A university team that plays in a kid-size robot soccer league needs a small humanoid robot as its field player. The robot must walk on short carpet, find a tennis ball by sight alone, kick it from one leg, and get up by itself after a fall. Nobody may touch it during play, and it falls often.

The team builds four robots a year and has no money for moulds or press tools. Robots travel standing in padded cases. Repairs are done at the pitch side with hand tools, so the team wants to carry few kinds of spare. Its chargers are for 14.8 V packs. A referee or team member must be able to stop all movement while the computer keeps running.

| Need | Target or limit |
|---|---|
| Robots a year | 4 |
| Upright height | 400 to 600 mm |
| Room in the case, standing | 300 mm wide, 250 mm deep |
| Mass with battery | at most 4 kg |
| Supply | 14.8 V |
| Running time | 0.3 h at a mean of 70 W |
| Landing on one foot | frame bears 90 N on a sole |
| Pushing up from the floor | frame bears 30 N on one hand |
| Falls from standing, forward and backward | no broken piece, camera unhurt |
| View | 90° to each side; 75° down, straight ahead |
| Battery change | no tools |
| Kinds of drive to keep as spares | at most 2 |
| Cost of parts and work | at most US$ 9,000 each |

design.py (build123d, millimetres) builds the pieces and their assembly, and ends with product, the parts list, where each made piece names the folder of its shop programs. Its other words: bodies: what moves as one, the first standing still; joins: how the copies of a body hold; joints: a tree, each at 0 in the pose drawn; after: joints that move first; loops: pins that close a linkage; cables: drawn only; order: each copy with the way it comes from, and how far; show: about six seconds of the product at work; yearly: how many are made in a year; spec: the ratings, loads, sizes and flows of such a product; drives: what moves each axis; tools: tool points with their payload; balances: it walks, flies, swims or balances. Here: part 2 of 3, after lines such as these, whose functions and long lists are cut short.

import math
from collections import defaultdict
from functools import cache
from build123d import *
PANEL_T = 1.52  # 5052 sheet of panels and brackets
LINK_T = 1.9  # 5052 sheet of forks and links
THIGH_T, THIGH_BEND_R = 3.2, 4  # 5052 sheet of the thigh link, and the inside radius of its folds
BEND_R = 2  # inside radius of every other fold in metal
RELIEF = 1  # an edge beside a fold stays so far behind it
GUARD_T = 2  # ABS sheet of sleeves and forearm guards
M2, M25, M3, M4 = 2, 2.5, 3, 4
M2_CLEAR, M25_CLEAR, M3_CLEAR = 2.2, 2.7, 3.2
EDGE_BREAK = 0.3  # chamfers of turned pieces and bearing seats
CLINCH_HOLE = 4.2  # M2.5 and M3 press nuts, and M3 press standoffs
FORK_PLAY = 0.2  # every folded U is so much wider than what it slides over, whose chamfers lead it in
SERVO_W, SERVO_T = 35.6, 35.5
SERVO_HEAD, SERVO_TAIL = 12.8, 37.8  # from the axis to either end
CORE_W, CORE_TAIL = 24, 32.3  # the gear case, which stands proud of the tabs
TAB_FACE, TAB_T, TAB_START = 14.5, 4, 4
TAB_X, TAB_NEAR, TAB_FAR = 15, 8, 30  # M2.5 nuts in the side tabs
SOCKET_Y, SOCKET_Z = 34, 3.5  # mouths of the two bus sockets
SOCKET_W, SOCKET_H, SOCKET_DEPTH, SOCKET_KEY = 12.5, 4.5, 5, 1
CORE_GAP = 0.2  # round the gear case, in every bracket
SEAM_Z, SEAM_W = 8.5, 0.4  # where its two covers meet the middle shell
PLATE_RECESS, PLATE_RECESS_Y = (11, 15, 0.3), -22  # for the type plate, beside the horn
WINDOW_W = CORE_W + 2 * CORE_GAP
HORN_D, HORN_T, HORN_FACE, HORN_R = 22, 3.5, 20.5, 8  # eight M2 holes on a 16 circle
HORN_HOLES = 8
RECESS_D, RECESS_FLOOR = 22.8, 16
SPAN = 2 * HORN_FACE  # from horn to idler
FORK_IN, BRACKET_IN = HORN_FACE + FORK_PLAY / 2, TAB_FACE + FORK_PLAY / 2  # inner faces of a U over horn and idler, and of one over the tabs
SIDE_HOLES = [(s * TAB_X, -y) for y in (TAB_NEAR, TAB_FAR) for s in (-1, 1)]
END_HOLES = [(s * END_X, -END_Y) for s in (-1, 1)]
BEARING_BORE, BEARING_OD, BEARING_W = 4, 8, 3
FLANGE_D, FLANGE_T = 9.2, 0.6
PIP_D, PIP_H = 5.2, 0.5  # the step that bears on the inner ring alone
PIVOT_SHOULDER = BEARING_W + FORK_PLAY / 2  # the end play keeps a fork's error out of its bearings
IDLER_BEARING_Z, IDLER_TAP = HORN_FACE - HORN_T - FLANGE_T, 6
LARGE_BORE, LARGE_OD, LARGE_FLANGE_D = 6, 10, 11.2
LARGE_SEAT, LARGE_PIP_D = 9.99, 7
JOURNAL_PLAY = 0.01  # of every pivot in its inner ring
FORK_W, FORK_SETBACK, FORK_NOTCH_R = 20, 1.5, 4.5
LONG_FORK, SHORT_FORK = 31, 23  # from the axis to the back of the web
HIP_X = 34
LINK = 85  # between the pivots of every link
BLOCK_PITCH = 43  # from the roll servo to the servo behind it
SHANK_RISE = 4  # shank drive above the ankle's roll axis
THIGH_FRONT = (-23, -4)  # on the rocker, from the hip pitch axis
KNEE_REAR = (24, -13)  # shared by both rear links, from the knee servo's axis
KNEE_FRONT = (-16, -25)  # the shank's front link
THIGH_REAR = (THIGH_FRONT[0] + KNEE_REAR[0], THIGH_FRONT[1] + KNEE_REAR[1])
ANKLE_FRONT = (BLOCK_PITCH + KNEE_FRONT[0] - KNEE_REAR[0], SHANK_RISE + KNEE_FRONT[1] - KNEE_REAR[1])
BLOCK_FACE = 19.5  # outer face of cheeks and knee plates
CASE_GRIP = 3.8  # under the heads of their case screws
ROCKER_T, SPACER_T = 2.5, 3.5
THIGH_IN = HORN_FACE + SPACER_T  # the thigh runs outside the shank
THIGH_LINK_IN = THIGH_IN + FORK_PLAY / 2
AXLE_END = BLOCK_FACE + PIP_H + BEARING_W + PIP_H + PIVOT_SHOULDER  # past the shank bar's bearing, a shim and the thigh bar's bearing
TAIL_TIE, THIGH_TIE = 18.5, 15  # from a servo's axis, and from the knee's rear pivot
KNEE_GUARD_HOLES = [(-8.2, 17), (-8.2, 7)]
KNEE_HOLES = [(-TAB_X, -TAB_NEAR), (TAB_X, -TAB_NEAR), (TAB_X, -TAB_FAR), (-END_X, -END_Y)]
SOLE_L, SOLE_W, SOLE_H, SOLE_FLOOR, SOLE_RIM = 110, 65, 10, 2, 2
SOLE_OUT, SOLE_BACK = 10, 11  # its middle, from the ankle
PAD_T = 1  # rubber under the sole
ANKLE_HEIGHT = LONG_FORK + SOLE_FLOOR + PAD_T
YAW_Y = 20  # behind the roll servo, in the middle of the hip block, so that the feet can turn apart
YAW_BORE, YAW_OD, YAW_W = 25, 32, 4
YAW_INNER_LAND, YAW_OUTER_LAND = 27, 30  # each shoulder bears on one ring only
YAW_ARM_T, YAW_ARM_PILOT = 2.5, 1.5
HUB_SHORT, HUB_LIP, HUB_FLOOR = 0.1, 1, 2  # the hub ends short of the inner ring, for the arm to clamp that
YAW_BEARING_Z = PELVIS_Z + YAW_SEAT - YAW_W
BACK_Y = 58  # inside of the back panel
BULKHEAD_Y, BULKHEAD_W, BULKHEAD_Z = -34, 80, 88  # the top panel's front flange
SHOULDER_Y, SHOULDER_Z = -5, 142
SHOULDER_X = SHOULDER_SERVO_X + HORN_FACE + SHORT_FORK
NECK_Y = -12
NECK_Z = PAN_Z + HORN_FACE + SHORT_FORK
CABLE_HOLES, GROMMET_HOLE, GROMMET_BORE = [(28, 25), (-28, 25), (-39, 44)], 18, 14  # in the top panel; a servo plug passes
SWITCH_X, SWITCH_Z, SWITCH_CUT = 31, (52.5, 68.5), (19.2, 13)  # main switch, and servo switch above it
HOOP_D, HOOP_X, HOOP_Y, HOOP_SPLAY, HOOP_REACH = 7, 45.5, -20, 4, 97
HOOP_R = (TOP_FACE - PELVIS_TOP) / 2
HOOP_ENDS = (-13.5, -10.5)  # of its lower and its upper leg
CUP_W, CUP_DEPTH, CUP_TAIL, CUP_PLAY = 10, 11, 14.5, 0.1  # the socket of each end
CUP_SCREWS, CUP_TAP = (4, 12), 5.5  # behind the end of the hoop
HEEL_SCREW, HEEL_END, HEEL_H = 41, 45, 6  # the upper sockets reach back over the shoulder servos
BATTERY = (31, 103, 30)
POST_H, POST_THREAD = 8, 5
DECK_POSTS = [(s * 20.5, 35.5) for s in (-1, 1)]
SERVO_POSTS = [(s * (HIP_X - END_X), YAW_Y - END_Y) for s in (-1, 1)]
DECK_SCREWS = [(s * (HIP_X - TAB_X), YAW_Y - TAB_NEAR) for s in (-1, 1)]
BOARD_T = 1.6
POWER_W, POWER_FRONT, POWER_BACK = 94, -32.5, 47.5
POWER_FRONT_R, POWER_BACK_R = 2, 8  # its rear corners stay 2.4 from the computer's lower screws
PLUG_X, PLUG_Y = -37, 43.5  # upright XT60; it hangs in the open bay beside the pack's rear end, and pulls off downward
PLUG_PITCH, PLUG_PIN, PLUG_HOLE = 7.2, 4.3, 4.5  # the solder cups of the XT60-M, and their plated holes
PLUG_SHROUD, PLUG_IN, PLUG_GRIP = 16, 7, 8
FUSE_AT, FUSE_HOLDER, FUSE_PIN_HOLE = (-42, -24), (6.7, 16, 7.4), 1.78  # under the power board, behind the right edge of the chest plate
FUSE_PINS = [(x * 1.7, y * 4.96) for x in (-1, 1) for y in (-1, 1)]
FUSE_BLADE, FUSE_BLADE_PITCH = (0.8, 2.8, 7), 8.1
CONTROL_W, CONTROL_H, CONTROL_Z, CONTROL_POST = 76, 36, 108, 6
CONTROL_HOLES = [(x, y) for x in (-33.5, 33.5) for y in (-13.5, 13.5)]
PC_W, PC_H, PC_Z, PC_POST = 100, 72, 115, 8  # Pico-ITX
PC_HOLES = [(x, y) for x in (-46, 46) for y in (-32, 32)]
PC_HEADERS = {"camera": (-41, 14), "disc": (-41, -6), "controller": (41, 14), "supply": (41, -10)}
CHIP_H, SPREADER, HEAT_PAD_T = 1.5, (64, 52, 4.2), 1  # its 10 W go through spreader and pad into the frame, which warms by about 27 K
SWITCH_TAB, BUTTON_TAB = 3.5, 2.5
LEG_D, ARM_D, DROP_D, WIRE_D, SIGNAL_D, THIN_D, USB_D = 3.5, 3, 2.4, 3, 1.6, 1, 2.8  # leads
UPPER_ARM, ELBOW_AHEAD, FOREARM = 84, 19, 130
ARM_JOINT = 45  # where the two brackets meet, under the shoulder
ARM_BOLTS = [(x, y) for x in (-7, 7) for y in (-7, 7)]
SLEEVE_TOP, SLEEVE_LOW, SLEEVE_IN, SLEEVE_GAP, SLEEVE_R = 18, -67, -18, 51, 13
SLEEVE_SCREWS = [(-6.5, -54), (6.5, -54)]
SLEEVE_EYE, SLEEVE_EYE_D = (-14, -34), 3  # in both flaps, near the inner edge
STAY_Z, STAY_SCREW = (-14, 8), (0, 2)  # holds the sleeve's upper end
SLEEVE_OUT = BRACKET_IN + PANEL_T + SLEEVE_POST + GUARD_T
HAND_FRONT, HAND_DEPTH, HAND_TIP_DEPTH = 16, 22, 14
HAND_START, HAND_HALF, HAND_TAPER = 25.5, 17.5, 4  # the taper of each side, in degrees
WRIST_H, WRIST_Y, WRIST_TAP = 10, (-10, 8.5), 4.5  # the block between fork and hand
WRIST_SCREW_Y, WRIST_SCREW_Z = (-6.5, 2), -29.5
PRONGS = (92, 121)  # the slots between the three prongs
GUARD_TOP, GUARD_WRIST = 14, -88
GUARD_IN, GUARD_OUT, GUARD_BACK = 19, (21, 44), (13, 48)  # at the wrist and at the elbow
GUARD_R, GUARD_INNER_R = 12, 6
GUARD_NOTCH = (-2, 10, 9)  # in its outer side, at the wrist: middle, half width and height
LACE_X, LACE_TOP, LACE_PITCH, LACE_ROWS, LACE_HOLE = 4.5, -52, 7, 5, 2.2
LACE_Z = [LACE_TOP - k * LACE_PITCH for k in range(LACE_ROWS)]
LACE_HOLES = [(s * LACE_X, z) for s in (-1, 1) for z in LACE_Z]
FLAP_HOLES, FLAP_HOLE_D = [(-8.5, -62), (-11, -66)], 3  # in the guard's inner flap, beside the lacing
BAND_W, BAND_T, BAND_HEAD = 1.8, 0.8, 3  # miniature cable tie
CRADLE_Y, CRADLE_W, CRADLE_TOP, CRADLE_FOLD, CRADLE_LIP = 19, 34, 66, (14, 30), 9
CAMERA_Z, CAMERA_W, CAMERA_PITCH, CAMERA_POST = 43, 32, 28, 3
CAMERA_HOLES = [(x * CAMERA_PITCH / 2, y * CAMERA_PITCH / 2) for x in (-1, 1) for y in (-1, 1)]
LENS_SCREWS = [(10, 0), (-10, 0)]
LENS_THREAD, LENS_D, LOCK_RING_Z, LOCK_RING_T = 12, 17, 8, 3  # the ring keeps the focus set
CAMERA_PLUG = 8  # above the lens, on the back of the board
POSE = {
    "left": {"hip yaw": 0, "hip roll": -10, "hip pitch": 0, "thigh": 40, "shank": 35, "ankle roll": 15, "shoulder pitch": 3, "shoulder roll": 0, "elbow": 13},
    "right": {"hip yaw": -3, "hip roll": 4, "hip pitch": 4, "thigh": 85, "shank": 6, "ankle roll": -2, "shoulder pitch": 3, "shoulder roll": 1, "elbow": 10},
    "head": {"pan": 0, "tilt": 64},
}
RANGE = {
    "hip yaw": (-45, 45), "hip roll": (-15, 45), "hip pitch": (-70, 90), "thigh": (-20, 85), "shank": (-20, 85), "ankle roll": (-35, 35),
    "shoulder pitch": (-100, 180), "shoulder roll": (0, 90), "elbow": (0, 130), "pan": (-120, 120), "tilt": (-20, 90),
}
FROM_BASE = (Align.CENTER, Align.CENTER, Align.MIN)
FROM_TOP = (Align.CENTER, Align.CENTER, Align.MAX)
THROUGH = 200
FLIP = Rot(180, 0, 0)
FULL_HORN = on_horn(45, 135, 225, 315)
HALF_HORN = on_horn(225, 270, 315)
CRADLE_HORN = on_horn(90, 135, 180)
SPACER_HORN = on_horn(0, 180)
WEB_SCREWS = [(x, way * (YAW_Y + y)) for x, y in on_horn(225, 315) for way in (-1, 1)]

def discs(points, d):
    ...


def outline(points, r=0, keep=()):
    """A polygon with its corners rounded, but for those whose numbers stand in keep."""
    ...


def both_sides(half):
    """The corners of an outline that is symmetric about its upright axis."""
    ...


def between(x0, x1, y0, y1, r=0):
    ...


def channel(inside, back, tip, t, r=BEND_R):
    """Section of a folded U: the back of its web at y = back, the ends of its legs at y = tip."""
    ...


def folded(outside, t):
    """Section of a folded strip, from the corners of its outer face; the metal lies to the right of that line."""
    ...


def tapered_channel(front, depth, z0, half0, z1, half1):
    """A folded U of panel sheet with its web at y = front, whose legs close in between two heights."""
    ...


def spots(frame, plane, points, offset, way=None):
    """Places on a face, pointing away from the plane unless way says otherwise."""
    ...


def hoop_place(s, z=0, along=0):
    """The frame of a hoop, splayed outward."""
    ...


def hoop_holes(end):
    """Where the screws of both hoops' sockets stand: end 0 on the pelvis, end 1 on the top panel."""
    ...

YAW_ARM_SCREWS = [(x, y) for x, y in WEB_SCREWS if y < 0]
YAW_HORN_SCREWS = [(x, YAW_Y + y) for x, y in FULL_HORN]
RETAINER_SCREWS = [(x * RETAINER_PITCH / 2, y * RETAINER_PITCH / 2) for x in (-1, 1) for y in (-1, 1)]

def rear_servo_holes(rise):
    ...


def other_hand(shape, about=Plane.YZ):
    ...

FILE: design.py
def make_deck():
    """Ties the yaw servos together, roofs the battery and carries the power board."""
    inner, end, (post_x, post_y) = HIP_X - WINDOW_W / 2 - CORE_GAP, YAW_Y - CORE_TAIL - CORE_GAP, DECK_POSTS[1]
    half = [(HIP_X - 3, end - 7), (HIP_X - 3, end), (inner, end), (inner, post_y - 6), (post_x + 4.5, post_y - 2), (post_x + 4.5, post_y + 4.5)]
    with BuildPart() as deck:
        with BuildSketch():
            add(outline(both_sides(half), 1.5))
            add(discs(SERVO_POSTS + DECK_SCREWS, M25_CLEAR), mode=Mode.SUBTRACT)
            add(discs(DECK_POSTS, CLINCH_HOLE), mode=Mode.SUBTRACT)
            for y0, y1 in ((-13, 8), (14, 34)):
                add(between(-10, 10, y0, y1, 4), mode=Mode.SUBTRACT)
        extrude(amount=PANEL_T)
    return deck.part


def make_hoop():
    """Fall bumper of grey nylon rod; its origin lies on the axis of the lower leg."""
    # A forward fall brings up to 2.15 J to each hoop, and the lowered camera is 48 away. Where its crown can slide aside on a smooth floor
    # it gives 22 at 110 N; gripped by carpet it gives 12 at 300 N. Bone-dry nylon gives 8 at 420 N, which sockets and top panel still bear
    turn, high = HOOP_R - HOOP_REACH, 2 * HOOP_R
    with BuildPart() as hoop:
        with BuildLine(Plane.YZ) as path:
            Line((HOOP_ENDS[0], 0), (turn, 0))
            ThreePointArc((turn, 0), (-HOOP_REACH, HOOP_R), (turn, high))
            Line((turn, high), (HOOP_ENDS[1], high))
        with BuildSketch(Plane.XZ.offset(-HOOP_ENDS[0])):
            Circle(HOOP_D / 2)
        sweep(path=path.line)
    return hoop.part


@cache
def make_hoop_socket():
    """On the pelvis. The floor of its bore, at y = 0, takes the hoop's thrust."""
    with BuildPart() as socket:
        with BuildSketch():
            add(between(-CUP_W / 2, CUP_W / 2, -CUP_DEPTH, CUP_TAIL, 1))
        extrude(amount=CUP_W)
        with Locations(Location((0, -CUP_DEPTH, CUP_W / 2), (90, 0, 0))):
            CounterSinkHole((HOOP_D + CUP_PLAY) / 2, (HOOP_D + CUP_PLAY) / 2 + EDGE_BREAK, CUP_DEPTH, 90)
        with Locations(*[(0, y) for y in CUP_SCREWS]):
            Hole(M25 / 2, CUP_TAP)
    return socket.part


def make_upper_hoop_socket():
    """The same socket with a long heel, so that the hoop's moment doesn't bend the top panel."""
    with BuildPart() as socket:
        add(make_hoop_socket())
        with BuildSketch():
            add(between(-CUP_W / 2, CUP_W / 2, CUP_TAIL - 1, HEEL_END))
        extrude(amount=HEEL_H)
        fillet(socket.edges().filter_by(Axis.Z).group_by(Axis.Y)[-1], 1)
        with Locations((0, HEEL_SCREW)):
            Hole(M25 / 2)
    return socket.part


def make_power_board():
    with BuildPart() as board:
        with BuildSketch() as blank:
            add(between(-POWER_W / 2, POWER_W / 2, POWER_FRONT, POWER_BACK))
            fillet(blank.vertices().group_by(Axis.Y)[0], POWER_FRONT_R)
            fillet(blank.vertices().group_by(Axis.Y)[-1], POWER_BACK_R)
            add(discs(DECK_POSTS + SERVO_POSTS, M25_CLEAR), mode=Mode.SUBTRACT)
            add(discs([(PLUG_X + s * PLUG_PITCH / 2, PLUG_Y) for s in (1, -1)], PLUG_HOLE), mode=Mode.SUBTRACT)
            with Locations(FUSE_AT):
                add(discs(FUSE_PINS, FUSE_PIN_HOLE), mode=Mode.SUBTRACT)
        extrude(amount=BOARD_T)
    return board.part


def make_controller_board():
    with BuildPart() as board:
        with BuildSketch():
            RectangleRounded(CONTROL_W, CONTROL_H, 2)
            add(discs(CONTROL_HOLES, M3_CLEAR), mode=Mode.SUBTRACT)
        extrude(amount=BOARD_T)
    return board.part


# ---------------------------------------------------------------- arms and head
def make_shoulder_bracket():
    """Hangs on the far tabs of the roll servo, forked round its gear case."""
    w, tip = WINDOW_W / 2, 3.5 - TAB_FAR
    with BuildPart() as bracket:
        with BuildSketch(Plane.YZ):
            add(channel(2 * BRACKET_IN, -ARM_JOINT, tip, PANEL_T))
        extrude(amount=SERVO_W / 2 + 0.7, both=True)
        fillet(bracket.edges().filter_by(Axis.Y).group_by(Axis.Z)[-1], 2)
        with BuildSketch(Plane.XZ):
            add(between(-w, w, -CORE_TAIL - CORE_GAP, 0, 2))
            add(discs(SIDE_HOLES[2:], M25_CLEAR))
        extrude(amount=SPAN, both=True, mode=Mode.SUBTRACT)
        with Locations(*ARM_BOLTS):
            Hole(M25_CLEAR / 2)
    return bracket.part


ELBOW_SCREWS = [(y - ELBOW_AHEAD, TAB_X - UPPER_ARM) for y in (TAB_NEAR, TAB_FAR)]


def make_elbow_bracket():
    """Holds the lying elbow servo by its upper tabs, and the sleeve by two press nuts."""
    with BuildPart() as bracket:
        with BuildSketch(Plane.XZ):
            add(channel(2 * BRACKET_IN, -ARM_JOINT, WINDOW_W / 2 - UPPER_ARM, PANEL_T))
        extrude(amount=15, both=True)
        fillet(bracket.edges().filter_by(Axis.X).group_by(Axis.Z)[0], 2)
        with BuildSketch(Plane.YZ):
            add(discs(ELBOW_SCREWS, M25_CLEAR))
            add(discs(SLEEVE_SCREWS, CLINCH_HOLE))
        extrude(amount=SPAN, both=True, mode=Mode.SUBTRACT)
        with Locations(*ARM_BOLTS):
            Hole(M25_CLEAR / 2)
    return bracket.part


def make_sleeve_stay():
    """Straddles the outer side of the roll servo on its near tabs; the arm's lead runs under it."""
    with BuildPart() as stay:
        with BuildSketch(Plane.XY.offset(STAY_Z[0])):
            add(channel(2 * BRACKET_IN, SLEEVE_OUT - GUARD_T, WINDOW_W / 2, PANEL_T), rotation=-90)
        extrude(amount=STAY_Z[1] - STAY_Z[0])
        fillet(stay.edges().filter_by(Axis.Y).group_by(Axis.X)[0], 2)
        with BuildSketch(Plane.XZ):
            add(discs([(TAB_X, -TAB_NEAR)], M25_CLEAR))
        extrude(amount=SPAN, both=True, mode=Mode.SUBTRACT)
        with BuildSketch(Plane.YZ):
            add(discs([STAY_SCREW], CLINCH_HOLE))
        extrude(amount=SLEEVE_OUT, mode=Mode.SUBTRACT)
    return stay.part


def make_sleeve():
    with BuildPart() as sleeve:
        with BuildSketch(Plane.XY.offset(SLEEVE_LOW)):
            add(channel(SLEEVE_GAP, SLEEVE_OUT, SLEEVE_IN, GUARD_T, SLEEVE_R), rotation=-90)
        extrude(amount=SLEEVE_TOP - SLEEVE_LOW)
        fillet(sleeve.edges().filter_by(Axis.Y).group_by(Axis.X)[0], 3)
        with BuildSketch(Plane.YZ):
            add(discs([*SLEEVE_SCREWS, STAY_SCREW], M25_CLEAR))
        extrude(amount=SLEEVE_OUT, mode=Mode.SUBTRACT)
        with BuildSketch(Plane.XZ):
            add(discs([SLEEVE_EYE], SLEEVE_EYE_D))
        extrude(amount=SLEEVE_GAP, both=True, mode=Mode.SUBTRACT)
    return sleeve.part


def hand_half(z, under=0):
    """Half of the hand's width at a height, taken so far under its outer face."""
    return HAND_HALF + (z + HAND_START) * math.tan(math.radians(HAND_TAPER)) - under / math.cos(math.radians(HAND_TAPER))


def wrist_screws(side):
    """The seats of the screws in one side of the hand; z points out of it."""
    return [Location((side * hand_half(WRIST_SCREW_Z), y, WRIST_SCREW_Z), (0, side * (90 + HAND_TAPER), 0)) for y in WRIST_SCREW_Y]


def make_wrist_block():
    """Screwed under the elbow fork; it fills the top of the hand's channel."""
    with BuildPart() as wrist:
        with BuildSketch(Plane.XZ.offset(-WRIST_Y[0])):
            add(outline(both_sides([(hand_half(z, PANEL_T), z) for z in (-SHORT_FORK - WRIST_H, -SHORT_FORK)]), 1))
        extrude(amount=WRIST_Y[0] - WRIST_Y[1])
        with Locations(*[(x, y, -SHORT_FORK) for x, y in FULL_HORN]):
            Hole(M2 / 2, WRIST_TAP)
        with Locations(*wrist_screws(1), *wrist_screws(-1)):
            Hole(M25 / 2, PANEL_T + WRIST_TAP)
    return wrist.part


def make_hand():
    """A tapering channel; two slots leave three prongs, joined at the tip."""
    front, slot = -HAND_FRONT, [(hand_half(-s) - 7.5, -s) for s in PRONGS]
    side = [(front - 1, 0), (front + HAND_DEPTH, 0), (front + HAND_DEPTH, -PRONGS[0] - 10), (front + HAND_TIP_DEPTH, -FOREARM), (front - 1, -FOREARM)]
    with BuildPart() as hand:
        add(tapered_channel(front, HAND_DEPTH, -HAND_START, HAND_HALF, -FOREARM, hand_half(-FOREARM)))
        with BuildSketch(Plane.YZ):
            add(outline(side, 4, keep=(0, 1, 4)))
        extrude(amount=SPAN, both=True, mode=Mode.INTERSECT)
        with BuildSketch(Plane.XZ.offset(HAND_FRONT)):
            Polygon(*slot, (HAND_HALF, -PRONGS[1]), (HAND_HALF, -PRONGS[0]), align=None)
            mirror(about=Plane.YZ)
        extrude(amount=-7.5, mode=Mode.SUBTRACT)
        with Locations(*wrist_screws(1), *wrist_screws(-1)):
            Hole(M25_CLEAR / 2, 2 * PANEL_T)
        with BuildSketch(Plane.XZ):
            add(discs(LACE_HOLES, LACE_HOLE))
        extrude(amount=HAND_FRONT, mode=Mode.SUBTRACT)
    return hand.part


@cache
def make_forearm_guard():
    """The left one: a sheet wrapped hot round a tapered mandrel, and laced in front. It flares out and back over the elbow."""
    front = -HAND_FRONT - GUARD_T
    with BuildPart() as mandrel:
        with BuildSketch(Plane.XZ):
            Polygon((-GUARD_IN, GUARD_WRIST), (GUARD_OUT[0], GUARD_WRIST), (GUARD_OUT[1], GUARD_TOP), (-GUARD_IN, GUARD_TOP), align=None)
        extrude(amount=THROUGH, both=True)
        with BuildSketch(Plane.YZ):
            Polygon((front, GUARD_WRIST), (GUARD_BACK[0], GUARD_WRIST), (GUARD_BACK[1], GUARD_TOP), (front, GUARD_TOP), align=None)
        extrude(amount=THROUGH, both=True, mode=Mode.INTERSECT)
        fillet([e for e in mandrel.edges() if GUARD_WRIST + 1 < e.center().Z < GUARD_TOP - 1 and e.center().X > 0], GUARD_R)
        fillet([e for e in mandrel.edges() if GUARD_WRIST + 1 < e.center().Z < GUARD_TOP - 1 and e.center().X < 0], GUARD_INNER_R)
    with BuildPart() as trim:
        with BuildSketch(Plane.XZ):  # cut away over the elbow, so that the arm can fold
            Polygon((-30, -47), (2, -43), (16, -30), (26, -14), (36, GUARD_TOP + 1), (-30, GUARD_TOP + 1), align=None)
        extrude(amount=THROUGH, both=True)
        with BuildSketch(Plane.YZ):
            Polygon((front - 3, GUARD_TOP - 1), (55, -10), (55, GUARD_TOP + 2), (front - 3, GUARD_TOP + 2), align=None)
        extrude(amount=THROUGH, both=True)
        with BuildSketch(Plane.YZ):
            with Locations((GUARD_NOTCH[0], GUARD_WRIST)):
                Polygon(*both_sides([(GUARD_NOTCH[1], -1), (GUARD_NOTCH[1] / 3, GUARD_NOTCH[2])]), align=None)
        extrude(amount=THROUGH)
        with BuildSketch(Plane.XZ.offset(-front - 2)):  # seam and lacing holes
            Rectangle(1, THROUGH)
            add(discs(LACE_HOLES, LACE_HOLE))
            add(discs(FLAP_HOLES, FLAP_HOLE_D))
        extrude(amount=4)
    skin = Shell(mandrel.faces().sort_by(Axis.Z)[1:-1]).cut(trim.part)
    with BuildPart() as guard:
        add(Solid.thicken(Shell(skin.faces()), -GUARD_T))
    return guard.part


def make_forearm_guard_mirrored():
    return other_hand(make_forearm_guard())


NECK_SCREWS = [(y, -TAB_X) for y in (TAB_NEAR, TAB_FAR)]


def make_neck_bracket():
    """On the pan horn; holds the lying tilt servo by its lower tabs."""
    with BuildPart() as bracket:
        with BuildSketch(Plane.XZ.offset(10)):
            add(channel(2 * BRACKET_IN, -SHORT_FORK, -WINDOW_W / 2, PANEL_T))
        extrude(amount=-10 - TAB_FAR - 4)
        fillet(bracket.edges().filter_by(Axis.X).group_by(Axis.Z)[-1], 2)
        with BuildSketch(Plane.YZ):
            add(discs(NECK_SCREWS, M25_CLEAR))
        extrude(amount=SPAN, both=True, mode=Mode.SUBTRACT)
        with BuildSketch():
            Circle(3)
            add(discs(FULL_HORN, M2_CLEAR))
            add(between(-7, 7, 13, TAB_FAR - 1, 3))
        extrude(amount=-SHORT_FORK, mode=Mode.SUBTRACT)
    return bracket.part


def make_camera_cradle():
    front, (low, high) = -CRADLE_Y - PANEL_T, CRADLE_FOLD
    edge = BEND_R + RELIEF - CRADLE_Y
    with BuildPart() as cradle:
        with BuildSketch():
            add(channel(2 * FORK_IN, front, HORN_D, PANEL_T))
        extrude(amount=THROUGH, both=True)
        with BuildSketch(Plane.YZ):
            add(outline([(-8, -6), (6, 8), (edge, high), (front - 1, high), (front - 1, low), (edge, low), (edge + 2, 0)], 1.5, keep=(2, 3, 4, 5)))
            Circle(FORK_NOTCH_R, mode=Mode.SUBTRACT)
            add(discs(CRADLE_HORN, M2_CLEAR), mode=Mode.SUBTRACT)
        extrude(amount=SPAN, both=True, mode=Mode.INTERSECT)
        with BuildSketch(Plane.YZ):
            add(folded([(front, high - 2), (front, CRADLE_TOP), (front + CRADLE_LIP, CRADLE_TOP)], PANEL_T))
        extrude(amount=CRADLE_W / 2, both=True)
        with BuildSketch(Plane.XZ.offset(CRADLE_Y)):
            with Locations((0, CAMERA_Z)):
                add(discs(CAMERA_HOLES, M2_CLEAR))
                with Locations((0, CAMERA_PLUG)):
                    RectangleRounded(13, 9, 3)
        extrude(amount=PANEL_T, mode=Mode.SUBTRACT)
    return cradle.part

# ---------------------------------------------------------------- bought parts
def make_servo_case():
    """Holds the motor, the gears, the position sensor and the driver."""
    w, core = SERVO_W / 2, CORE_W / 2
    with BuildPart() as tabs:
        with BuildSketch(Plane.XY.offset(TAB_FACE)):
            Polygon(*both_sides([(w - 4, -SERVO_TAIL), (w, 4 - SERVO_TAIL), (w, -TAB_START)]), align=None)
        extrude(amount=-TAB_T)
        chamfer(tabs.edges().group_by(Axis.Z)[-1], EDGE_BREAK)
        mirror(about=Plane.XY)
    with BuildPart() as case:
        with BuildSketch() as section:
            add(outline(both_sides([(core, -CORE_TAIL), (core, SERVO_HEAD - 4), (core - 4, SERVO_HEAD)]), 2.5, keep=(1, 2, 3, 4)))
        extrude(amount=SERVO_T / 2, both=True)
        with BuildSketch(Plane.XY.offset(SEAM_Z), Plane.XY.offset(-SEAM_Z)):
            add(section.sketch)
            offset(amount=-SEAM_W, mode=Mode.SUBTRACT)
        extrude(amount=SEAM_W / 2, both=True, mode=Mode.SUBTRACT)
        with Locations((0, PLATE_RECESS_Y, SERVO_T / 2)):
            Box(*PLATE_RECESS, align=FROM_TOP, mode=Mode.SUBTRACT)
        add(tabs.part)
        with Locations(*SIDE_HOLES, *END_HOLES):
            Hole(M25 / 2, SERVO_T)
        with Locations((0, 1 - SOCKET_Y, 0)):  # two bus sockets, four pins at 2.5 pitch
            Box(15, 2, 14)
        with BuildSketch(Plane.XZ.offset(SOCKET_Y)) as sockets:
            with Locations((0, SOCKET_Z), (0, -SOCKET_Z)):
                Rectangle(SOCKET_W, SOCKET_H)
            rows = sockets.vertices().group_by(Axis.Y)
            chamfer(rows[0] + rows[2], SOCKET_KEY)
        extrude(amount=-SOCKET_DEPTH, mode=Mode.SUBTRACT)
        with Locations(Location((0, 0, RECESS_FLOOR)), Location((0, 0, -RECESS_FLOOR), (180, 0, 0))):
            Cylinder(RECESS_D / 2, HORN_T, align=FROM_BASE, mode=Mode.SUBTRACT)
        with Locations((0, 0, RECESS_FLOOR)):
            Hole(4.03, 8)
        with Locations(Location((0, 0, -IDLER_BEARING_Z), (180, 0, 0))):  # seat and thread for the idler's bearing
            Cylinder(PIP_D / 2, IDLER_BEARING_Z - RECESS_FLOOR, align=FROM_TOP)
            Hole(M3 / 2, IDLER_TAP)
    return case.part


def make_servo_horn():
    with BuildPart() as horn:
        with Locations((0, 0, HORN_FACE)):
            Cylinder(HORN_D / 2, HORN_T, align=FROM_TOP)
            chamfer(horn.edges().group_by(Axis.Z)[-1], 0.3)
            with PolarLocations(HORN_R, HORN_HOLES):
                Hole(M2 / 2)
            Cylinder(4, HORN_FACE - RECESS_FLOOR + 8, align=FROM_TOP)
            Hole(2.6, 1)
    return horn.part


def make_bus_plug():
    """The socket's mouth is z = 0; two bevelled corners let it in one way only."""
    with BuildPart() as plug:
        with Locations((0, 0, -SOCKET_DEPTH)):
            Box(SOCKET_W + 0.02, SOCKET_H + 0.02, SOCKET_DEPTH + 1.5, align=FROM_BASE)
        chamfer(plug.edges().filter_by(Axis.Z).group_by(Axis.Y)[0], SOCKET_KEY)
    return plug.part


def ring(bore, outside, height):
    with BuildPart() as part:
        Cylinder(outside / 2, height, align=FROM_BASE)
        Hole(bore / 2)
    return part.part


def make_bearing_outer(outside, flange, land):
    """The flange lies on z = 0, and the shields lie back from both faces; land: the outside of the inner ring."""
    with BuildPart() as outer:
        Cylinder(outside / 2, BEARING_W, align=FROM_BASE)
        Cylinder(flange / 2, FLANGE_T, align=FROM_BASE)
        Hole(land / 2 + 0.03)
        with Locations((0, 0, 0), (0, 0, BEARING_W)):
            Cylinder(outside / 2 - 0.5, 0.4, mode=Mode.SUBTRACT)
    return outer.part


def make_bearing_inner(bore, land):
    return ring(bore, land, BEARING_W)


def make_pivot_shim():
    return ring(LARGE_BORE + 0.05, LARGE_PIP_D, PIP_H)


def make_yaw_inner():
    return ring(YAW_BORE, YAW_INNER_LAND, YAW_W)


def make_yaw_outer():
    with BuildPart() as outer:
        add(ring(YAW_INNER_LAND + 0.06, YAW_OD, YAW_W))
        with Locations((0, 0, 0), (0, 0, YAW_W)):
            Cylinder(YAW_OUTER_LAND / 2, 0.4, mode=Mode.SUBTRACT)
    return outer.part


def make_lace():
    """A cable tie through guard and hand, across the seam; y = 0 lies between the two, and its head inside."""
    half = LACE_X - BAND_T / 2
    with BuildPart() as lace:
        with BuildSketch():
            add(between(-half - BAND_T, half + BAND_T, -GUARD_T - BAND_T, PANEL_T + BAND_T, BAND_T))
            add(between(-half, half, -GUARD_T, PANEL_T), mode=Mode.SUBTRACT)
        extrude(amount=BAND_W / 2, both=True)
        with Locations((0, PANEL_T + BAND_HEAD / 2)):
            Box(BAND_HEAD, BAND_HEAD, BAND_HEAD)
    return lace.part


def make_cable_tie():
    """Round the camera's lead, whose axis is z."""
    with BuildPart() as band:
        Cylinder(USB_D / 2 + BAND_T, BAND_W)
        with Locations((0, (USB_D + BAND_HEAD) / 2 + 0.3)):
            Box(BAND_HEAD, BAND_HEAD, BAND_HEAD)
        Hole(USB_D / 2)
    return band.part


def make_grommet():
    """Its groove begins at z = 0."""
    with BuildPart() as grommet:
        with Locations((0, 0, PANEL_T / 2)):
            Cylinder(GROMMET_HOLE / 2 + 1.5, PANEL_T + 3)
            fillet(grommet.edges().filter_by(GeomType.CIRCLE), 1)
            Hole(GROMMET_BORE / 2)
        add(ring(GROMMET_HOLE, 2 * GROMMET_HOLE, PANEL_T), mode=Mode.SUBTRACT)
    return grommet.part


def make_clinch_standoff(length):
    return ring(M3, CLINCH_HOLE, length)


def make_pivot_screw(bore, d, length):
    """Low-head shoulder screw for one bearing; its shoulder seats on z = 0."""
    with BuildPart() as screw:
        Cylinder(d / 2, length, align=FROM_TOP)
        Cylinder((bore - JOURNAL_PLAY) / 2, PIVOT_SHOULDER, align=FROM_BASE)
        with Locations((0, 0, PIVOT_SHOULDER)):
            Cylinder(bore / 2 + 1, 1.5, align=FROM_BASE)
        with BuildSketch(Plane.XY.offset(PIVOT_SHOULDER + 1.5)):
            RegularPolygon(bore / 4, 6, major_radius=False)
        extrude(amount=-1.3, mode=Mode.SUBTRACT)
    return screw.part


HEADS = {("cap", M2): (3.8, 2, 1.5), ("button", M25): (4.7, 1.4, 1.5), ("button", M3): (5.7, 1.65, 2),
         ("sunk", M2): (4.48, 0, 1.3), ("sunk", M25): (5.6, 0, 1.5)}  # across, high, key


def make_screw(kind, d, length):
    across, high, key = HEADS[kind, d]
    with BuildPart() as screw:
        with BuildSketch(Plane.XZ):
            with BuildLine():
                if kind == "sunk":
                    Polyline((0, 0), (across / 2, 0), (d / 2, (d - across) / 2), (d / 2, -length), (0, -length), close=True)
                elif kind == "cap":
                    Polyline((0, high), (across / 2, high), (across / 2, 0), (d / 2, 0), (d / 2, -length), (0, -length), close=True)
                else:
                    Polyline((across / 2, 0), (d / 2, 0), (d / 2, -length), (0, -length), (0, high), (0.65 * key, high))
                    RadiusArc((0.65 * key, high), (across / 2, 0), 0.45 * across)
            make_face()
        revolve(axis=Axis.Z)
        with BuildSketch(Plane.XY.offset(high)):
            RegularPolygon(key / 2, 6, major_radius=False)
        extrude(amount=-0.4 * d, mode=Mode.SUBTRACT)
    return screw.part


def make_knee_pivot_screw():
    """Its flange bears on the axle's end, and overlaps the inner ring alone."""
    with BuildPart() as screw:
        add(make_screw("button", M3, 6))
        Cylinder(6.9 / 2, 0.7, align=FROM_BASE)
        with BuildSketch(Plane.XY.offset(0.7)):
            RegularPolygon(1, 6, major_radius=False)
        extrude(amount=-0.25, mode=Mode.SUBTRACT)
    return screw.part


def make_nut(d):
    with BuildPart() as nut:
        with BuildSketch():
            RegularPolygon(d, 6, major_radius=False)
            Circle(d / 2, mode=Mode.SUBTRACT)
        extrude(amount=0.8 * d)
    return nut.part


def make_clinch_nut(d):
    with BuildPart() as nut:
        Cylinder(3.15, 1.5, align=FROM_BASE)
        Cylinder(CLINCH_HOLE / 2, 0.9, align=FROM_TOP)
        Hole(d / 2)
    return nut.part


def make_post(height):
    with BuildPart() as post:
        with BuildSketch():
            RegularPolygon(2.5, 6, major_radius=False, rotation=30)
        extrude(amount=height)
        Cylinder(M25 / 2, POST_THREAD, align=FROM_TOP)
        with Locations((0, 0, height)):
            Hole(M25 / 2, POST_THREAD)
    return post.part


def make_thumb_screw():
    with BuildPart() as screw:
        Cylinder(6, 2.5, align=FROM_BASE)
        chamfer(screw.edges().filter_by(GeomType.CIRCLE), EDGE_BREAK)
        Cylinder(M3 / 2, 6, align=FROM_TOP)
    return screw.part


def make_battery():
    with BuildPart() as pack:
        Box(*BATTERY, align=FROM_BASE)
        fillet(pack.edges().filter_by(Axis.Y), 2.5)
    return pack.part


def xt60(inset=0):
    """The section of an XT60; two bevelled corners let it in one way only."""
    x, y = 7.8 - inset, 4 - inset
    return outline([(-x, -y), (x - 2.5, -y), (x, 2.5 - y), (x, y - 2.5), (x - 2.5, y), (-x, y)])


PLUG_PINS = [(s * PLUG_PITCH / 2, 0) for s in (1, -1)]


def make_battery_socket():
    """The board's half; it hangs from z = 0."""
    with BuildPart() as socket:
        with BuildSketch():
            add(xt60())
        extrude(amount=-PLUG_SHROUD)
        with BuildSketch(Plane.XY.offset(-PLUG_SHROUD)):
            add(xt60(0.8))
        extrude(amount=PLUG_IN, mode=Mode.SUBTRACT)
        with Locations(*PLUG_PINS):
            Cylinder(PLUG_PIN / 2, 3, align=FROM_BASE)
    return socket.part


def make_battery_plug():
    """The pack's half; its grip begins at z = 0."""
    with BuildPart() as plug:
        with BuildSketch():
            add(xt60())
        extrude(amount=-PLUG_GRIP)
        with BuildSketch():
            add(xt60(0.79))
        extrude(amount=PLUG_IN)
        with Locations(*[(x, y, -PLUG_GRIP) for x, y in PLUG_PINS]):
            Cylinder(2, 3, align=FROM_TOP)
    return plug.part


FUSE_BLADES = [(0, s * FUSE_BLADE_PITCH / 2) for s in (1, -1)]


def make_fuse_holder():
    """It hangs from z = 0."""
    with BuildPart() as holder:
        Box(*FUSE_HOLDER, align=FROM_TOP)
        with Locations(*FUSE_PINS):
            Cylinder(FUSE_PIN_HOLE / 2 - 0.05, 2.8, align=FROM_BASE)
        with Locations(*[(x, y, -FUSE_HOLDER[2]) for x, y in FUSE_BLADES]):
            Box(FUSE_BLADE[0] - 0.02, *FUSE_BLADE[1:], align=FROM_BASE, mode=Mode.SUBTRACT)
    return holder.part


def make_fuse():
    with BuildPart() as fuse:
        Box(3.8, 10.9, 8.8, align=FROM_TOP)
        chamfer(fuse.edges().group_by(Axis.Z)[0], 0.5)
        with Locations(*FUSE_BLADES):
            Box(*FUSE_BLADE, align=FROM_BASE)
    return fuse.part


def make_computer():
    """Pico-ITX board; its pin headers face +z, and its processor -z."""
    with BuildPart() as computer:
        with BuildSketch():
            RectangleRounded(PC_W, PC_H, 2)
            add(discs(PC_HOLES, M3_CLEAR), mode=Mode.SUBTRACT)
        extrude(amount=BOARD_T)
        Box(48, 24, CHIP_H, align=FROM_TOP)
        with Locations((0, 0, BOARD_T)):
            Box(60, 46, 3, align=FROM_BASE)
            with Locations(*PC_HEADERS.values()):
                Box(12, 14, 8, align=FROM_BASE)
    return computer.part


def slab(length, width, thickness):
    with BuildPart() as part:
        with BuildSketch():
            RectangleRounded(length, width, 2)
        extrude(amount=-thickness)
    return part.part


def make_heat_spreader():
    return slab(*SPREADER)


def make_heat_pad():
    return slab(*SPREADER[:2], HEAT_PAD_T)


def make_camera():
    """USB camera board on its four posts, looking along +z."""
    with BuildPart() as camera:
        with BuildSketch(Plane.XY.offset(CAMERA_POST)):
            RectangleRounded(CAMERA_W, CAMERA_W, 1.5)
        extrude(amount=BOARD_T)
        with Locations(*CAMERA_HOLES):
            Cylinder(1.8, CAMERA_POST, align=FROM_BASE)
            Hole(M2 / 2)
        with Locations(*LENS_SCREWS):
            Hole(M2 / 2)
        with Locations((0, CAMERA_PLUG, CAMERA_POST)):
            Box(9, 4, CAMERA_POST, align=FROM_TOP)
    return camera.part


def make_lens():
    """M12 x 0.5 lens in its holder."""
    with BuildPart() as lens:
        Box(17, 17, 5, align=FROM_BASE)
        Box(2 * LENS_SCREWS[0][0] + 4, 4, 4, align=FROM_BASE)
        with Locations(*[(x, y, -BOARD_T) for x, y in LENS_SCREWS]):  # its two screws, from behind the board
            Cylinder(M2 / 2, BOARD_T, align=FROM_BASE)
            Cylinder(1.7, 1.2, align=FROM_TOP)
        Cylinder(7, LOCK_RING_Z, align=FROM_BASE)
        Cylinder(LENS_THREAD / 2, LOCK_RING_Z + LOCK_RING_T + 1, align=FROM_BASE)
        with Locations((0, 0, 15)):
            Cylinder(LENS_D / 2, 3.5, align=FROM_TOP)
        with Locations((0, 0, 15)):
            Cone(3.5, 7, 1.5, align=FROM_TOP, mode=Mode.SUBTRACT)
    return lens.part


def make_lens_ring():
    return ring(LENS_THREAD, LENS_D, LOCK_RING_T)


def make_rocker_switch():
    with BuildPart() as switch:
        Box(21, 15, 2, align=FROM_BASE)
        Box(SWITCH_CUT[0] - 0.2, SWITCH_CUT[1] - 0.3, 12, align=FROM_TOP)
        with BuildSketch(Plane.XZ):  # snap wedges and rocker
            end = SWITCH_CUT[0] / 2 - 0.1
            Polygon((end, -PANEL_T), (end + 0.6, -PANEL_T - 0.1), (end, -8), align=None)
            mirror(about=Plane.YZ)
            Polygon((-8, 2), (8, 2), (8, 5), (0, 3), (-8, 3), align=None)
        extrude(amount=4.5, both=True)
        with Locations((SWITCH_TAB, 0, -12), (-SWITCH_TAB, 0, -12)):
            Box(0.8, 4.8, 5, align=FROM_TOP)
    return switch.part


def make_push_button():
    """Put in from under the panel, whose underside is z = 0."""
    with BuildPart() as button:
        Cylinder(4.75, 10, align=FROM_TOP)
        Cylinder(3.5, 6, align=FROM_BASE)
        Cylinder(2, 11, align=FROM_BASE)
        with Locations((BUTTON_TAB, 0, -10), (-BUTTON_TAB, 0, -10)):
            Box(0.6, 2, 5, align=FROM_TOP)
    return button.part


def make_button_nut():
    with BuildPart() as nut:
        with BuildSketch():
            RegularPolygon(5, 6, major_radius=False)
            Circle(3.5, mode=Mode.SUBTRACT)
        extrude(amount=1.8)
    return nut.part


def make_lamp():
    with BuildPart() as lamp:
        Cylinder(2.5, 8.6, align=FROM_BASE)
        fillet(lamp.edges().group_by(Axis.Z)[-1], 2.4)
        Cylinder(2.9, 1, align=FROM_BASE)
        Box(3, 0.5, 4, align=FROM_TOP)
    return lamp.part


# ---------------------------------------------------------------- the links in their pose
X, Y, Z = Vector(1, 0, 0), Vector(0, 1, 0), Vector(0, 0, 1)
SIDES = {"left": 1, "right": -1}
FRAME = {"torso": Location()}
HINGES = []  # name, the link that it stands on, the link that it moves, its place, its axis, its range from the pose


def swing(name, on, moves, pivot, axis, angle, limits=None, origin=(0, 0, 0)):
    """Hangs a link on another; origin: of the moved link's frame, from the pivot."""
    HINGES.append((name, on, moves, Pos(*pivot), axis, limits and [limit - angle for limit in limits]))
    FRAME[moves] = FRAME[on] * Pos(*pivot) * Location((0, 0, 0), axis, angle) * Pos(*origin)


def driven(side, name, on, moves, pivot, axis, origin=(0, 0, 0)):
    swing(f"{side} {name}", on, moves, pivot, axis, POSE[side][name], RANGE[name], origin)


for side, s in SIDES.items():
    thigh, shank = POSE[side]["thigh"], POSE[side]["shank"]
    driven(side, "hip yaw", "torso", f"{side} yoke", (s * HIP_X, YAW_Y, 0), Z * s, (0, -YAW_Y, 0))
    driven(side, "hip roll", f"{side} yoke", f"{side} hip", (0, 0, 0), Y * -s)
    driven(side, "hip pitch", f"{side} hip", f"{side} rocker", (0, BLOCK_PITCH, 0), -X)
    swing(f"{side} thigh front pivot", f"{side} rocker", f"{side} thigh front", (0, *THIGH_FRONT), -X, thigh)
    swing(f"{side} thigh rear pivot", f"{side} rocker", f"{side} thigh rear", (0, *THIGH_REAR), -X, thigh)
    driven(side, "thigh", f"{side} thigh front", f"{side} knee", (0, 0, -LINK), X)
    swing(f"{side} shank front pivot", f"{side} knee", f"{side} shank front", (0, *KNEE_FRONT), X, shank)
    swing(f"{side} shank rear pivot", f"{side} knee", f"{side} shank rear", (0, *KNEE_REAR), X, shank)
    driven(side, "shank", f"{side} shank rear", f"{side} ankle", (0, 0, -LINK), -X, (0, -BLOCK_PITCH, -SHANK_RISE))
    driven(side, "ankle roll", f"{side} ankle", f"{side} foot", (0, 0, 0), Y * -s)
    driven(side, "shoulder pitch", "torso", f"{side} shoulder", (s * SHOULDER_X, SHOULDER_Y, SHOULDER_Z), -X)
    driven(side, "shoulder roll", f"{side} shoulder", f"{side} upper arm", (0, 0, 0), Y * -s)
    driven(side, "elbow", f"{side} upper arm", f"{side} forearm", (0, -ELBOW_AHEAD, -UPPER_ARM), -X)
driven("head", "pan", "torso", "neck", (0, NECK_Y, NECK_Z), Z)
driven("head", "tilt", "neck", "head", (0, 0, 0), X)
STANCE = Pos(0, 0, ANKLE_HEIGHT) * FRAME["left foot"].inverse()  # the left sole lies flat on the floor
FRAME = {body: STANCE * frame for body, frame in FRAME.items()}


def point(frame, *p):
    return [round(v, 3) for v in (frame * Pos(*p)).position]


def heading(frame, way):
    return [round(v, 6) for v in (frame * Pos(*way)).position - frame.position]


def facing(origin, z, y):
    return Plane(origin, Vector(y).cross(Vector(z)), z).location


# ---------------------------------------------------------------- copies and order of assembly
PLACES, BODIES, JOINS, GROUPS, DRIVES, SERVO_AT = defaultdict(list), {body: [] for body in FRAME}, [], [], [], {}


def copy_of(piece, body, place):
    PLACES[piece].append(place)
    BODIES[body].append(f"{piece}-{len(PLACES[piece])}")
    return BODIES[body][-1]


class Bench:
    """The steps that build one group."""

    def __init__(self, name):
        self.name, self.steps = name, []

    def put(self, copies, way=None, travel=40):
        self.steps.append({"put": copies, "from": way, "travel": travel} if way else {"put": copies})

    def fit(self, piece, body, place, way=None, travel=40):
        """One piece, that comes from the given side of its own frame."""
        self.put([name := copy_of(piece, body, place)], way and heading(place, way), travel)
        return name

    def drive(self, piece, body, places, travel=12, pressed_in=None):
        """Screws, nuts and spacers on one face."""
        names = [copy_of(piece, body, place) for place in places]
        self.put(names, heading(places[0], Z), travel)
        JOINS.extend([name, pressed_in, "press"] for name in names if pressed_in)
        return names

    def take(self, group, frame=None, way=None, travel=60):
        GROUPS.append({"group": group.name, "steps": group.steps})
        self.put(["@" + group.name], way and heading(frame, way), travel)


# Screws in horns, idlers, pivots and frame take low-strength thread locker; it is not listed as a join
CASE_SCREW, LONG_CASE_SCREW, PANEL_SCREW = "Screw M2.5x6", "Screw M2.5x8", "Screw M2.5x5"
HORN_SCREW = "Screw M2x5"
SERVO_RATED, SERVO_STALL, SERVO_SPEED = 1.1, 3.4, 420  # N m, N m and degrees a second, at 14.8 V
# On one leg, hip pitch, thigh and shank hold 1.3 to 1.4 N m, on both half of that, and next to none in the swing: 0.9 N m rms over a stride.
# Past its stall torque a servo gives way, so a hard landing bends the knees; the frame is made for the whole blow all the same


def servo(joint, case_body, horn_body, origin, horn, head, idler=True):
    """A servo with its horn, its idler and the plug of its lead, as a group."""
    bench, place = Bench(f"{joint} servo"), FRAME[case_body] * facing(origin, horn, head)
    turned = Plane(place.position, heading(FRAME[horn_body], Y if horn.X else X), heading(place, Z)).location
    unit = [copy_of("Servo case", case_body, place), copy_of("Servo horn", horn_body, turned)]
    bench.put(unit)
    if idler:
        disc, seat = Bench(f"{joint} idler"), place * FLIP * Pos(0, 0, IDLER_BEARING_Z)
        body = disc.fit("Idler", horn_body, turned * FLIP * Pos(0, 0, HORN_FACE - HORN_T))
        rings = [copy_of("Bearing inner ring", case_body, seat), copy_of("Bearing outer ring", horn_body, seat)]
        disc.put(rings, heading(seat, -Z), 8)
        JOINS.append([rings[1], body, "press"])
        bench.take(disc, seat, Z, 8)
        bench.drive("Pivot screw", case_body, [seat])
    bench.drive("Bus plug", case_body, [place * facing((0, -SOCKET_Y, -SOCKET_Z), -Y, Z)], 10, unit[0])
    stands_on = next(h[1] for h in HINGES if h[0] == joint)
    DRIVES.append({"joint": joint, "by": unit if stands_on == case_body else unit[::-1], "rated": SERVO_RATED, "peak": SERVO_STALL, "speed": SERVO_SPEED,
                   "brake": False})
    SERVO_AT[joint] = (case_body, place)
    return bench


def case_screws(bench, joint, holes, grip, faces=(1, -1), screw=CASE_SCREW):
    body, place = SERVO_AT[joint]
    for face in faces:
        bench.drive(screw, body, spots(place, Plane.XY, holes, face * (TAB_FACE + grip)))


def fork_screws(bench, body, fork_place, screw=HORN_SCREW):
    for face in (1, -1):
        bench.drive(screw, body, spots(fork_place, Plane.XZ, HALF_HORN, face * (FORK_IN + LINK_T)))


def link_bearing(bench, link, body, carrier, z, face, bearing="Large bearing"):
    """Pressed into a link from outside, up to its flange; the inner ring stays with the carrier."""
    place, = spots(FRAME[body], Plane.YZ, [(0, z)], face + math.copysign(LINK_T + FLANGE_T, face), -face)
    rings = [copy_of(f"{bearing} inner ring", carrier, place), copy_of(f"{bearing} outer ring", body, place)]
    bench.put(rings, heading(place, -Z), 8)
    JOINS.append([rings[1], link, "press"])


def handed(piece, hand):
    return piece if hand > 0 else piece + " mirrored"


def block(bench, piece, roll, rear_servo, frame, rise):
    """Ties a second servo behind a roll servo; frame: in which their bodies point up."""
    body = SERVO_AT[roll][0]
    for hand in (1, -1):
        bench.fit(handed(piece, hand), body, frame, X * hand, 15)
        bench.drive(LONG_CASE_SCREW, body, spots(frame, Plane.XZ, [(hand * TAB_X, TAB_NEAR), (hand * TAB_X, TAB_FAR)], TAB_FACE + CASE_GRIP))
        if hand > 0:
            bench.take(rear_servo, frame, -X, 15)
        bench.drive(LONG_CASE_SCREW, body, spots(frame, Plane.YZ, rear_servo_holes(rise), hand * (TAB_FACE + CASE_GRIP)))


def build_foot(side, s):
    """Sole, fork and ankle block."""
    bench, foot, ankle = Bench(f"{side} foot"), f"{side} foot", f"{side} ankle"
    under = FRAME[foot] * Pos(0, 0, -LONG_FORK - SOLE_FLOOR)
    sole = bench.fit(handed("Sole", s), foot, under)
    bench.fit("Long fork", foot, FRAME[foot], Z)
    bench.drive("Sunk screw M2.5x6", foot, spots(under, Plane.XY, WEB_SCREWS, 0, -1))
    bench.drive("Nut M2.5", foot, spots(under, Plane.XY, WEB_SCREWS, SOLE_FLOOR + LINK_T), 6)
    JOINS.append([bench.fit("Sole pad", foot, under * Pos(s * SOLE_OUT, SOLE_BACK, -PAD_T), -Z, 10), sole, "glue"])
    bench.take(servo(f"{side} ankle roll", ankle, foot, (0, 0, 0), -Y, -Z), FRAME[foot], Z)
    fork_screws(bench, foot, FRAME[foot], "Sunk screw M2x5")
    rear = servo(f"{side} shank", ankle, f"{side} shank rear", (0, BLOCK_PITCH, SHANK_RISE), X * s, -Z)
    block(bench, "Ankle cheek", f"{side} ankle roll", rear, FRAME[ankle], SHANK_RISE)
    return bench


def build_lower_leg(side, s):
    """Foot, shank, knee and the links of the thigh."""
    bench, knee, ankle, front, rear = Bench(f"{side} lower leg"), f"{side} knee", f"{side} ankle", f"{side} shank front", f"{side} shank rear"
    bench.take(build_foot(side, s))
    shank = Bench(f"{side} shank link")
    link = shank.fit("Shank link", front, FRAME[front])
    for hand in (1, -1):
        link_bearing(shank, link, front, knee, 0, hand * FORK_IN, "Bearing")
        link_bearing(shank, link, front, ankle, -LINK, hand * FORK_IN, "Bearing")
    bench.take(shank, FRAME[front], Z, 60)
    knee_block = Bench(f"{side} knee block")
    knee_block.take(servo(f"{side} thigh", knee, f"{side} thigh front", (0, 0, 0), X * s, Z))
    for hand in (1, -1):
        knee_block.fit(handed("Knee plate", hand), knee, FRAME[knee], X * hand, 15)
        knee_block.drive(LONG_CASE_SCREW, knee, spots(FRAME[knee], Plane.YZ, KNEE_HOLES, hand * (TAB_FACE + CASE_GRIP)))
        if hand > 0:
            knee_block.fit("Knee axle", knee, FRAME[knee] * Pos(0, *KNEE_REAR) * Rot(0, 90, 0), -Z, 15)
    bench.take(knee_block, FRAME[knee], Z, 60)
    for hand in (1, -1):
        for body, pivot in ((ankle, ANKLE_FRONT), (knee, KNEE_FRONT)):
            bench.drive("Pivot screw", body, spots(FRAME[body], Plane.YZ, [pivot], hand * (BLOCK_FACE + PIP_H)))
        bar = Bench(f"{side} shank bar {hand:+}")
        link_bearing(bar, bar.fit("Shank bar", rear, FRAME[rear] * Pos(hand * (HORN_FACE + LINK_T / 2), 0, 0)), rear, knee, 0, hand * HORN_FACE)
        bench.take(bar, FRAME[rear], X * hand, 15)
        bench.drive(HORN_SCREW, rear, spots(FRAME[rear] * Pos(0, 0, -LINK), Plane.YZ, FULL_HORN, hand * (HORN_FACE + LINK_T)))
    cross_tie(bench, "Short tie", rear, -LINK - TAIL_TIE, HORN_FACE + LINK_T, Y)
    bench.fit("Knee guard", front, FRAME[front], -Y, 20)
    for hand in (1, -1):
        bench.drive("Screw M2x4", front, spots(FRAME[front], Plane.YZ, KNEE_GUARD_HOLES, hand * (FORK_IN + LINK_T + FORK_PLAY / 2 + PANEL_T)))
    thigh = Bench(f"{side} thigh link")
    upper = f"{side} thigh front"
    link = thigh.fit("Thigh link", upper, FRAME[upper])
    for hand in (1, -1):
        link_bearing(thigh, link, upper, f"{side} rocker", 0, hand * THIGH_LINK_IN)
        bench.drive("Horn spacer", upper, spots(FRAME[upper], Plane.YZ, [(0, -LINK)], hand * HORN_FACE))
        bench.drive("Sunk screw M2x6", upper, spots(FRAME[upper] * Pos(0, 0, -LINK), Plane.YZ, SPACER_HORN, hand * THIGH_IN))
    bench.take(thigh, FRAME[upper], Z, 40)
    for hand in (1, -1):
        bench.drive("Sunk screw M2x10", upper, spots(FRAME[upper] * Pos(0, 0, -LINK), Plane.YZ, FULL_HORN, hand * (THIGH_LINK_IN + THIGH_T)))
    for hand in (1, -1):
        bar, behind = Bench(f"{side} thigh bar {hand:+}"), f"{side} thigh rear"
        link = bar.fit("Thigh bar", behind, FRAME[behind] * Pos(hand * (THIGH_IN + LINK_T / 2), 0, 0))
        link_bearing(bar, link, behind, f"{side} rocker", 0, hand * THIGH_IN)
        link_bearing(bar, link, behind, knee, -LINK, hand * THIGH_IN)
        bench.drive("Pivot shim", knee, spots(FRAME[knee], Plane.YZ, [KNEE_REAR], hand * (BLOCK_FACE + PIP_H + BEARING_W)), 6)
        bench.take(bar, FRAME[behind], X * hand, 12)
        bench.drive("Knee pivot screw", knee, spots(FRAME[knee], Plane.YZ, [KNEE_REAR], hand * AXLE_END), 8)
    return bench


def cross_tie(bench, piece, body, z, outside, way):
    place = FRAME[body] * Pos(0, 0, z)
    bench.fit(piece, body, place * Rot(0, 90, 0), way, 12)
    for hand in (1, -1):
        bench.drive(CASE_SCREW, body, spots(place, Plane.YZ, [(0, 0)], hand * outside))


def build_yaw(bench, side, s):
    """Bearing and hub go into the pelvis, under the horn; the yoke's arm closes on the inner ring."""
    yoke = f"{side} yoke"
    seat, fixed = FRAME[yoke] * Pos(0, YAW_Y, YAW_BEARING_Z), FRAME["torso"] * Pos(s * HIP_X, YAW_Y, YAW_BEARING_Z)
    hub = Bench(f"{side} yaw hub")
    rings = [copy_of("Yaw bearing inner ring", yoke, seat), copy_of("Yaw bearing outer ring", "torso", fixed)]
    hub.put(rings)
    JOINS.append([hub.fit("Yaw hub", yoke, seat * Pos(0, 0, HUB_SHORT), Z, 10), rings[0], "press"])
    hub.fit("Yaw shim", yoke, seat * Pos(0, 0, HUB_SHORT + HUB_FLOOR), Z, 10)
    bench.take(hub, seat, -Z, 15)
    bench.fit("Bearing retainer", "torso", fixed, -Z, 10)
    bench.drive("Sunk screw M2x6", "torso", spots(fixed, Plane.XY, RETAINER_SCREWS, -LINK_T))
    top, web = Bench(f"{side} yoke"), FRAME[yoke] * Pos(0, 0, LONG_FORK)
    top.fit("Long fork", yoke, FRAME[yoke] * Rot(0, 180, 0))
    top.fit("Yaw arm", yoke, web, Z, 10)
    top.drive("Sunk screw M2.5x8", yoke, spots(web, Plane.XY, YAW_ARM_SCREWS, YAW_ARM_T))
    top.drive("Nut M2.5", yoke, spots(web, Plane.XY, YAW_ARM_SCREWS, -LINK_T), 6)
    bench.take(top, web, -Z, 20)
    bench.drive("Screw M2x12", yoke, spots(web, Plane.XY, YAW_HORN_SCREWS[2:], -LINK_T), 14)
    bench.drive("Screw M2x10", yoke, spots(web, Plane.XY, YAW_HORN_SCREWS[:2], 0, -1))


def build_leg(bench, side, s):
    """Yoke and hip block go onto the torso one by one; then the leg is hung on the rockers."""
    yoke, hip, rocker, rear = (f"{side} {link}" for link in ("yoke", "hip", "rocker", "thigh rear"))
    build_yaw(bench, side, s)
    bench.take(servo(f"{side} hip roll", hip, yoke, (0, 0, 0), -Y, Z), FRAME[yoke], -Z, 30)
    fork_screws(bench, yoke, FRAME[yoke] * Rot(0, 180, 0), "Sunk screw M2x5")
    pitch = servo(f"{side} hip pitch", hip, rocker, (0, BLOCK_PITCH, 0), X * s, Z)
    block(bench, "Hip cheek", f"{side} hip roll", pitch, FRAME[hip] * Rot(0, 180, 0), 0)
    for hand in (1, -1):
        bench.fit(handed("Rocker", hand), rocker, FRAME[rocker], X * hand, 5)
        bench.drive("Sunk screw M2x6", rocker, spots(FRAME[rocker], Plane.YZ, FULL_HORN, hand * (HORN_FACE + ROCKER_T)), 7)
    cross_tie(bench, "Short tie", rocker, TAIL_TIE, HORN_FACE + ROCKER_T, Y)
    bench.take(build_lower_leg(side, s), FRAME[f"{side} thigh front"], -Z, 60)
    for hand in (1, -1):
        seat = hand * (HORN_FACE + ROCKER_T + PIP_H)
        bench.drive("Rocker pivot screw", rocker, spots(FRAME[rocker], Plane.YZ, [THIGH_FRONT, THIGH_REAR], seat), 7)
    cross_tie(bench, "Long tie", rear, THIGH_TIE - LINK, THIGH_IN + LINK_T, Y)

def build_arm(main, side, s):
    shoulder, upper, fore = f"{side} shoulder", f"{side} upper arm", f"{side} forearm"
    bench, arm = Bench(f"{side} arm"), FRAME[upper]
    bracket = bench.fit("Elbow bracket", upper, arm)
    bench.drive("Clinch nut", upper, spots(arm, Plane.YZ, SLEEVE_SCREWS, s * BRACKET_IN, -s), 5, bracket)
    bench.fit("Shoulder bracket", upper, arm, Z, 20)
    bench.drive(CASE_SCREW, upper, spots(arm, Plane.XY, ARM_BOLTS, PANEL_T - ARM_JOINT, 1))
    bench.drive("Nut M2.5", upper, spots(arm, Plane.XY, ARM_BOLTS, -PANEL_T - ARM_JOINT), 6)
    bench.take(servo(f"{side} shoulder roll", upper, shoulder, (0, 0, 0), -Y, Z), arm, Z, 30)
    case_screws(bench, f"{side} shoulder roll", SIDE_HOLES[2:], FORK_PLAY / 2 + PANEL_T)
    stay, outward = Bench(f"{side} stay"), arm * Rot(0, 0, 90 - s * 90)
    strap = stay.fit("Sleeve stay", upper, outward)
    stay.drive("Clinch nut", upper, spots(outward, Plane.YZ, [STAY_SCREW], SLEEVE_OUT - GUARD_T - PANEL_T, -1), 5, strap)
    bench.take(stay, outward, X, 20)
    for face in (1, -1):
        bench.drive(CASE_SCREW, upper, spots(outward, Plane.XZ, [(TAB_X, -TAB_NEAR)], face * (BRACKET_IN + PANEL_T)))
    bench.take(servo(f"{side} elbow", upper, fore, (0, -ELBOW_AHEAD, -UPPER_ARM), X * s, -Y), arm, -Z, 30)
    for face in (1, -1):
        bench.drive(CASE_SCREW, upper, spots(arm, Plane.YZ, ELBOW_SCREWS, face * (BRACKET_IN + PANEL_T)))
    forearm, elbow_fork = Bench(f"{side} forearm"), FRAME[fore] * Rot(0, 0, 90)
    forearm.fit("Wrist block", fore, FRAME[fore])
    forearm.fit("Short fork", fore, elbow_fork, Z, 20)
    forearm.drive(HORN_SCREW, fore, spots(FRAME[fore], Plane.XY, FULL_HORN, LINK_T - SHORT_FORK, 1))
    hand = forearm.fit("Hand", fore, FRAME[fore], -Z, 20)
    for face in (1, -1):
        forearm.drive(PANEL_SCREW, fore, [FRAME[fore] * seat for seat in wrist_screws(face)])
    bench.take(forearm, FRAME[fore], -Z, 30)
    fork_screws(bench, fore, elbow_fork)
    guard = bench.fit(handed("Forearm guard", s), fore, FRAME[fore], -Z, 150)
    laces = [copy_of("Lace", fore, FRAME[fore] * Pos(0, -HAND_FRONT, z)) for z in LACE_Z]
    bench.steps.append({"put": laces, "in_place": "tied"})
    JOINS.extend([lace, piece, "tie"] for lace in laces for piece in (guard, hand))
    shoulder_fork = FRAME[shoulder] * Rot(0, s * 90, 0)
    main.fit("Short fork", shoulder, shoulder_fork, Z, 20)
    main.drive(HORN_SCREW, shoulder, spots(shoulder_fork, Plane.XY, FULL_HORN, LINK_T - SHORT_FORK, 1))
    main.take(bench, FRAME[shoulder], X * s, 60)
    fork_screws(main, shoulder, shoulder_fork)
    main.drive("Sleeve post", upper, spots(arm, Plane.YZ, SLEEVE_SCREWS, s * (BRACKET_IN + PANEL_T)), 8)
    main.fit("Sleeve", upper, outward, Z, 100)
    main.drive(PANEL_SCREW, upper, spots(outward, Plane.YZ, [*SLEEVE_SCREWS, STAY_SCREW], SLEEVE_OUT))


def build_head(bench):
    neck, head = FRAME["neck"], FRAME["head"]
    bench.fit("Neck bracket", "neck", neck, Z, 20)
    bench.drive(HORN_SCREW, "neck", spots(neck, Plane.XY, FULL_HORN, PANEL_T - SHORT_FORK, 1))
    bench.take(servo("head tilt", "neck", "head", (0, 0, 0), -X, -Y), neck, Z, 30)
    camera, seat = Bench("camera"), head * facing((0, -CRADLE_Y - PANEL_T, CAMERA_Z), -Y, Z)
    camera.fit("Camera cradle", "head", head)
    lens = seat * Pos(0, 0, CAMERA_POST + BOARD_T)
    unit = [copy_of("Camera board", "head", seat), copy_of("Camera lens", "head", lens), copy_of("Lens ring", "head", lens * Pos(0, 0, LOCK_RING_Z))]
    camera.put(unit, heading(seat, Z), 20)
    camera.drive("Screw M2x4", "head", spots(seat, Plane.XY, CAMERA_HOLES, -PANEL_T))
    for hand in (1, -1):
        bench.drive(CASE_SCREW, "neck", spots(neck, Plane.YZ, NECK_SCREWS, hand * (BRACKET_IN + PANEL_T)))
    bench.take(camera, head, Z - Y, 40)
    for hand in (1, -1):
        bench.drive(HORN_SCREW, "head", spots(head, Plane.YZ, CRADLE_HORN, hand * (FORK_IN + PANEL_T)))


TORSO = FRAME["torso"]
CONTROL_AT = TORSO * facing((0, BULKHEAD_Y + PANEL_T - CONTROL_POST, CONTROL_Z), -Y, Z)
PC_AT = TORSO * facing((0, BACK_Y + PANEL_T - PC_POST, PC_Z), -Y, Z)


HOOP_SOCKETS = {1: [], -1: []}


def fit_hoop_sockets(bench, piece, end, face, screw, under):
    for s, sockets in HOOP_SOCKETS.items():
        sockets.append(bench.fit(piece, "torso", TORSO * hoop_place(s, face, HOOP_ENDS[end]), Z, 10))
    bench.drive(screw, "torso", spots(TORSO, Plane.XY, hoop_holes(end), under, -1))
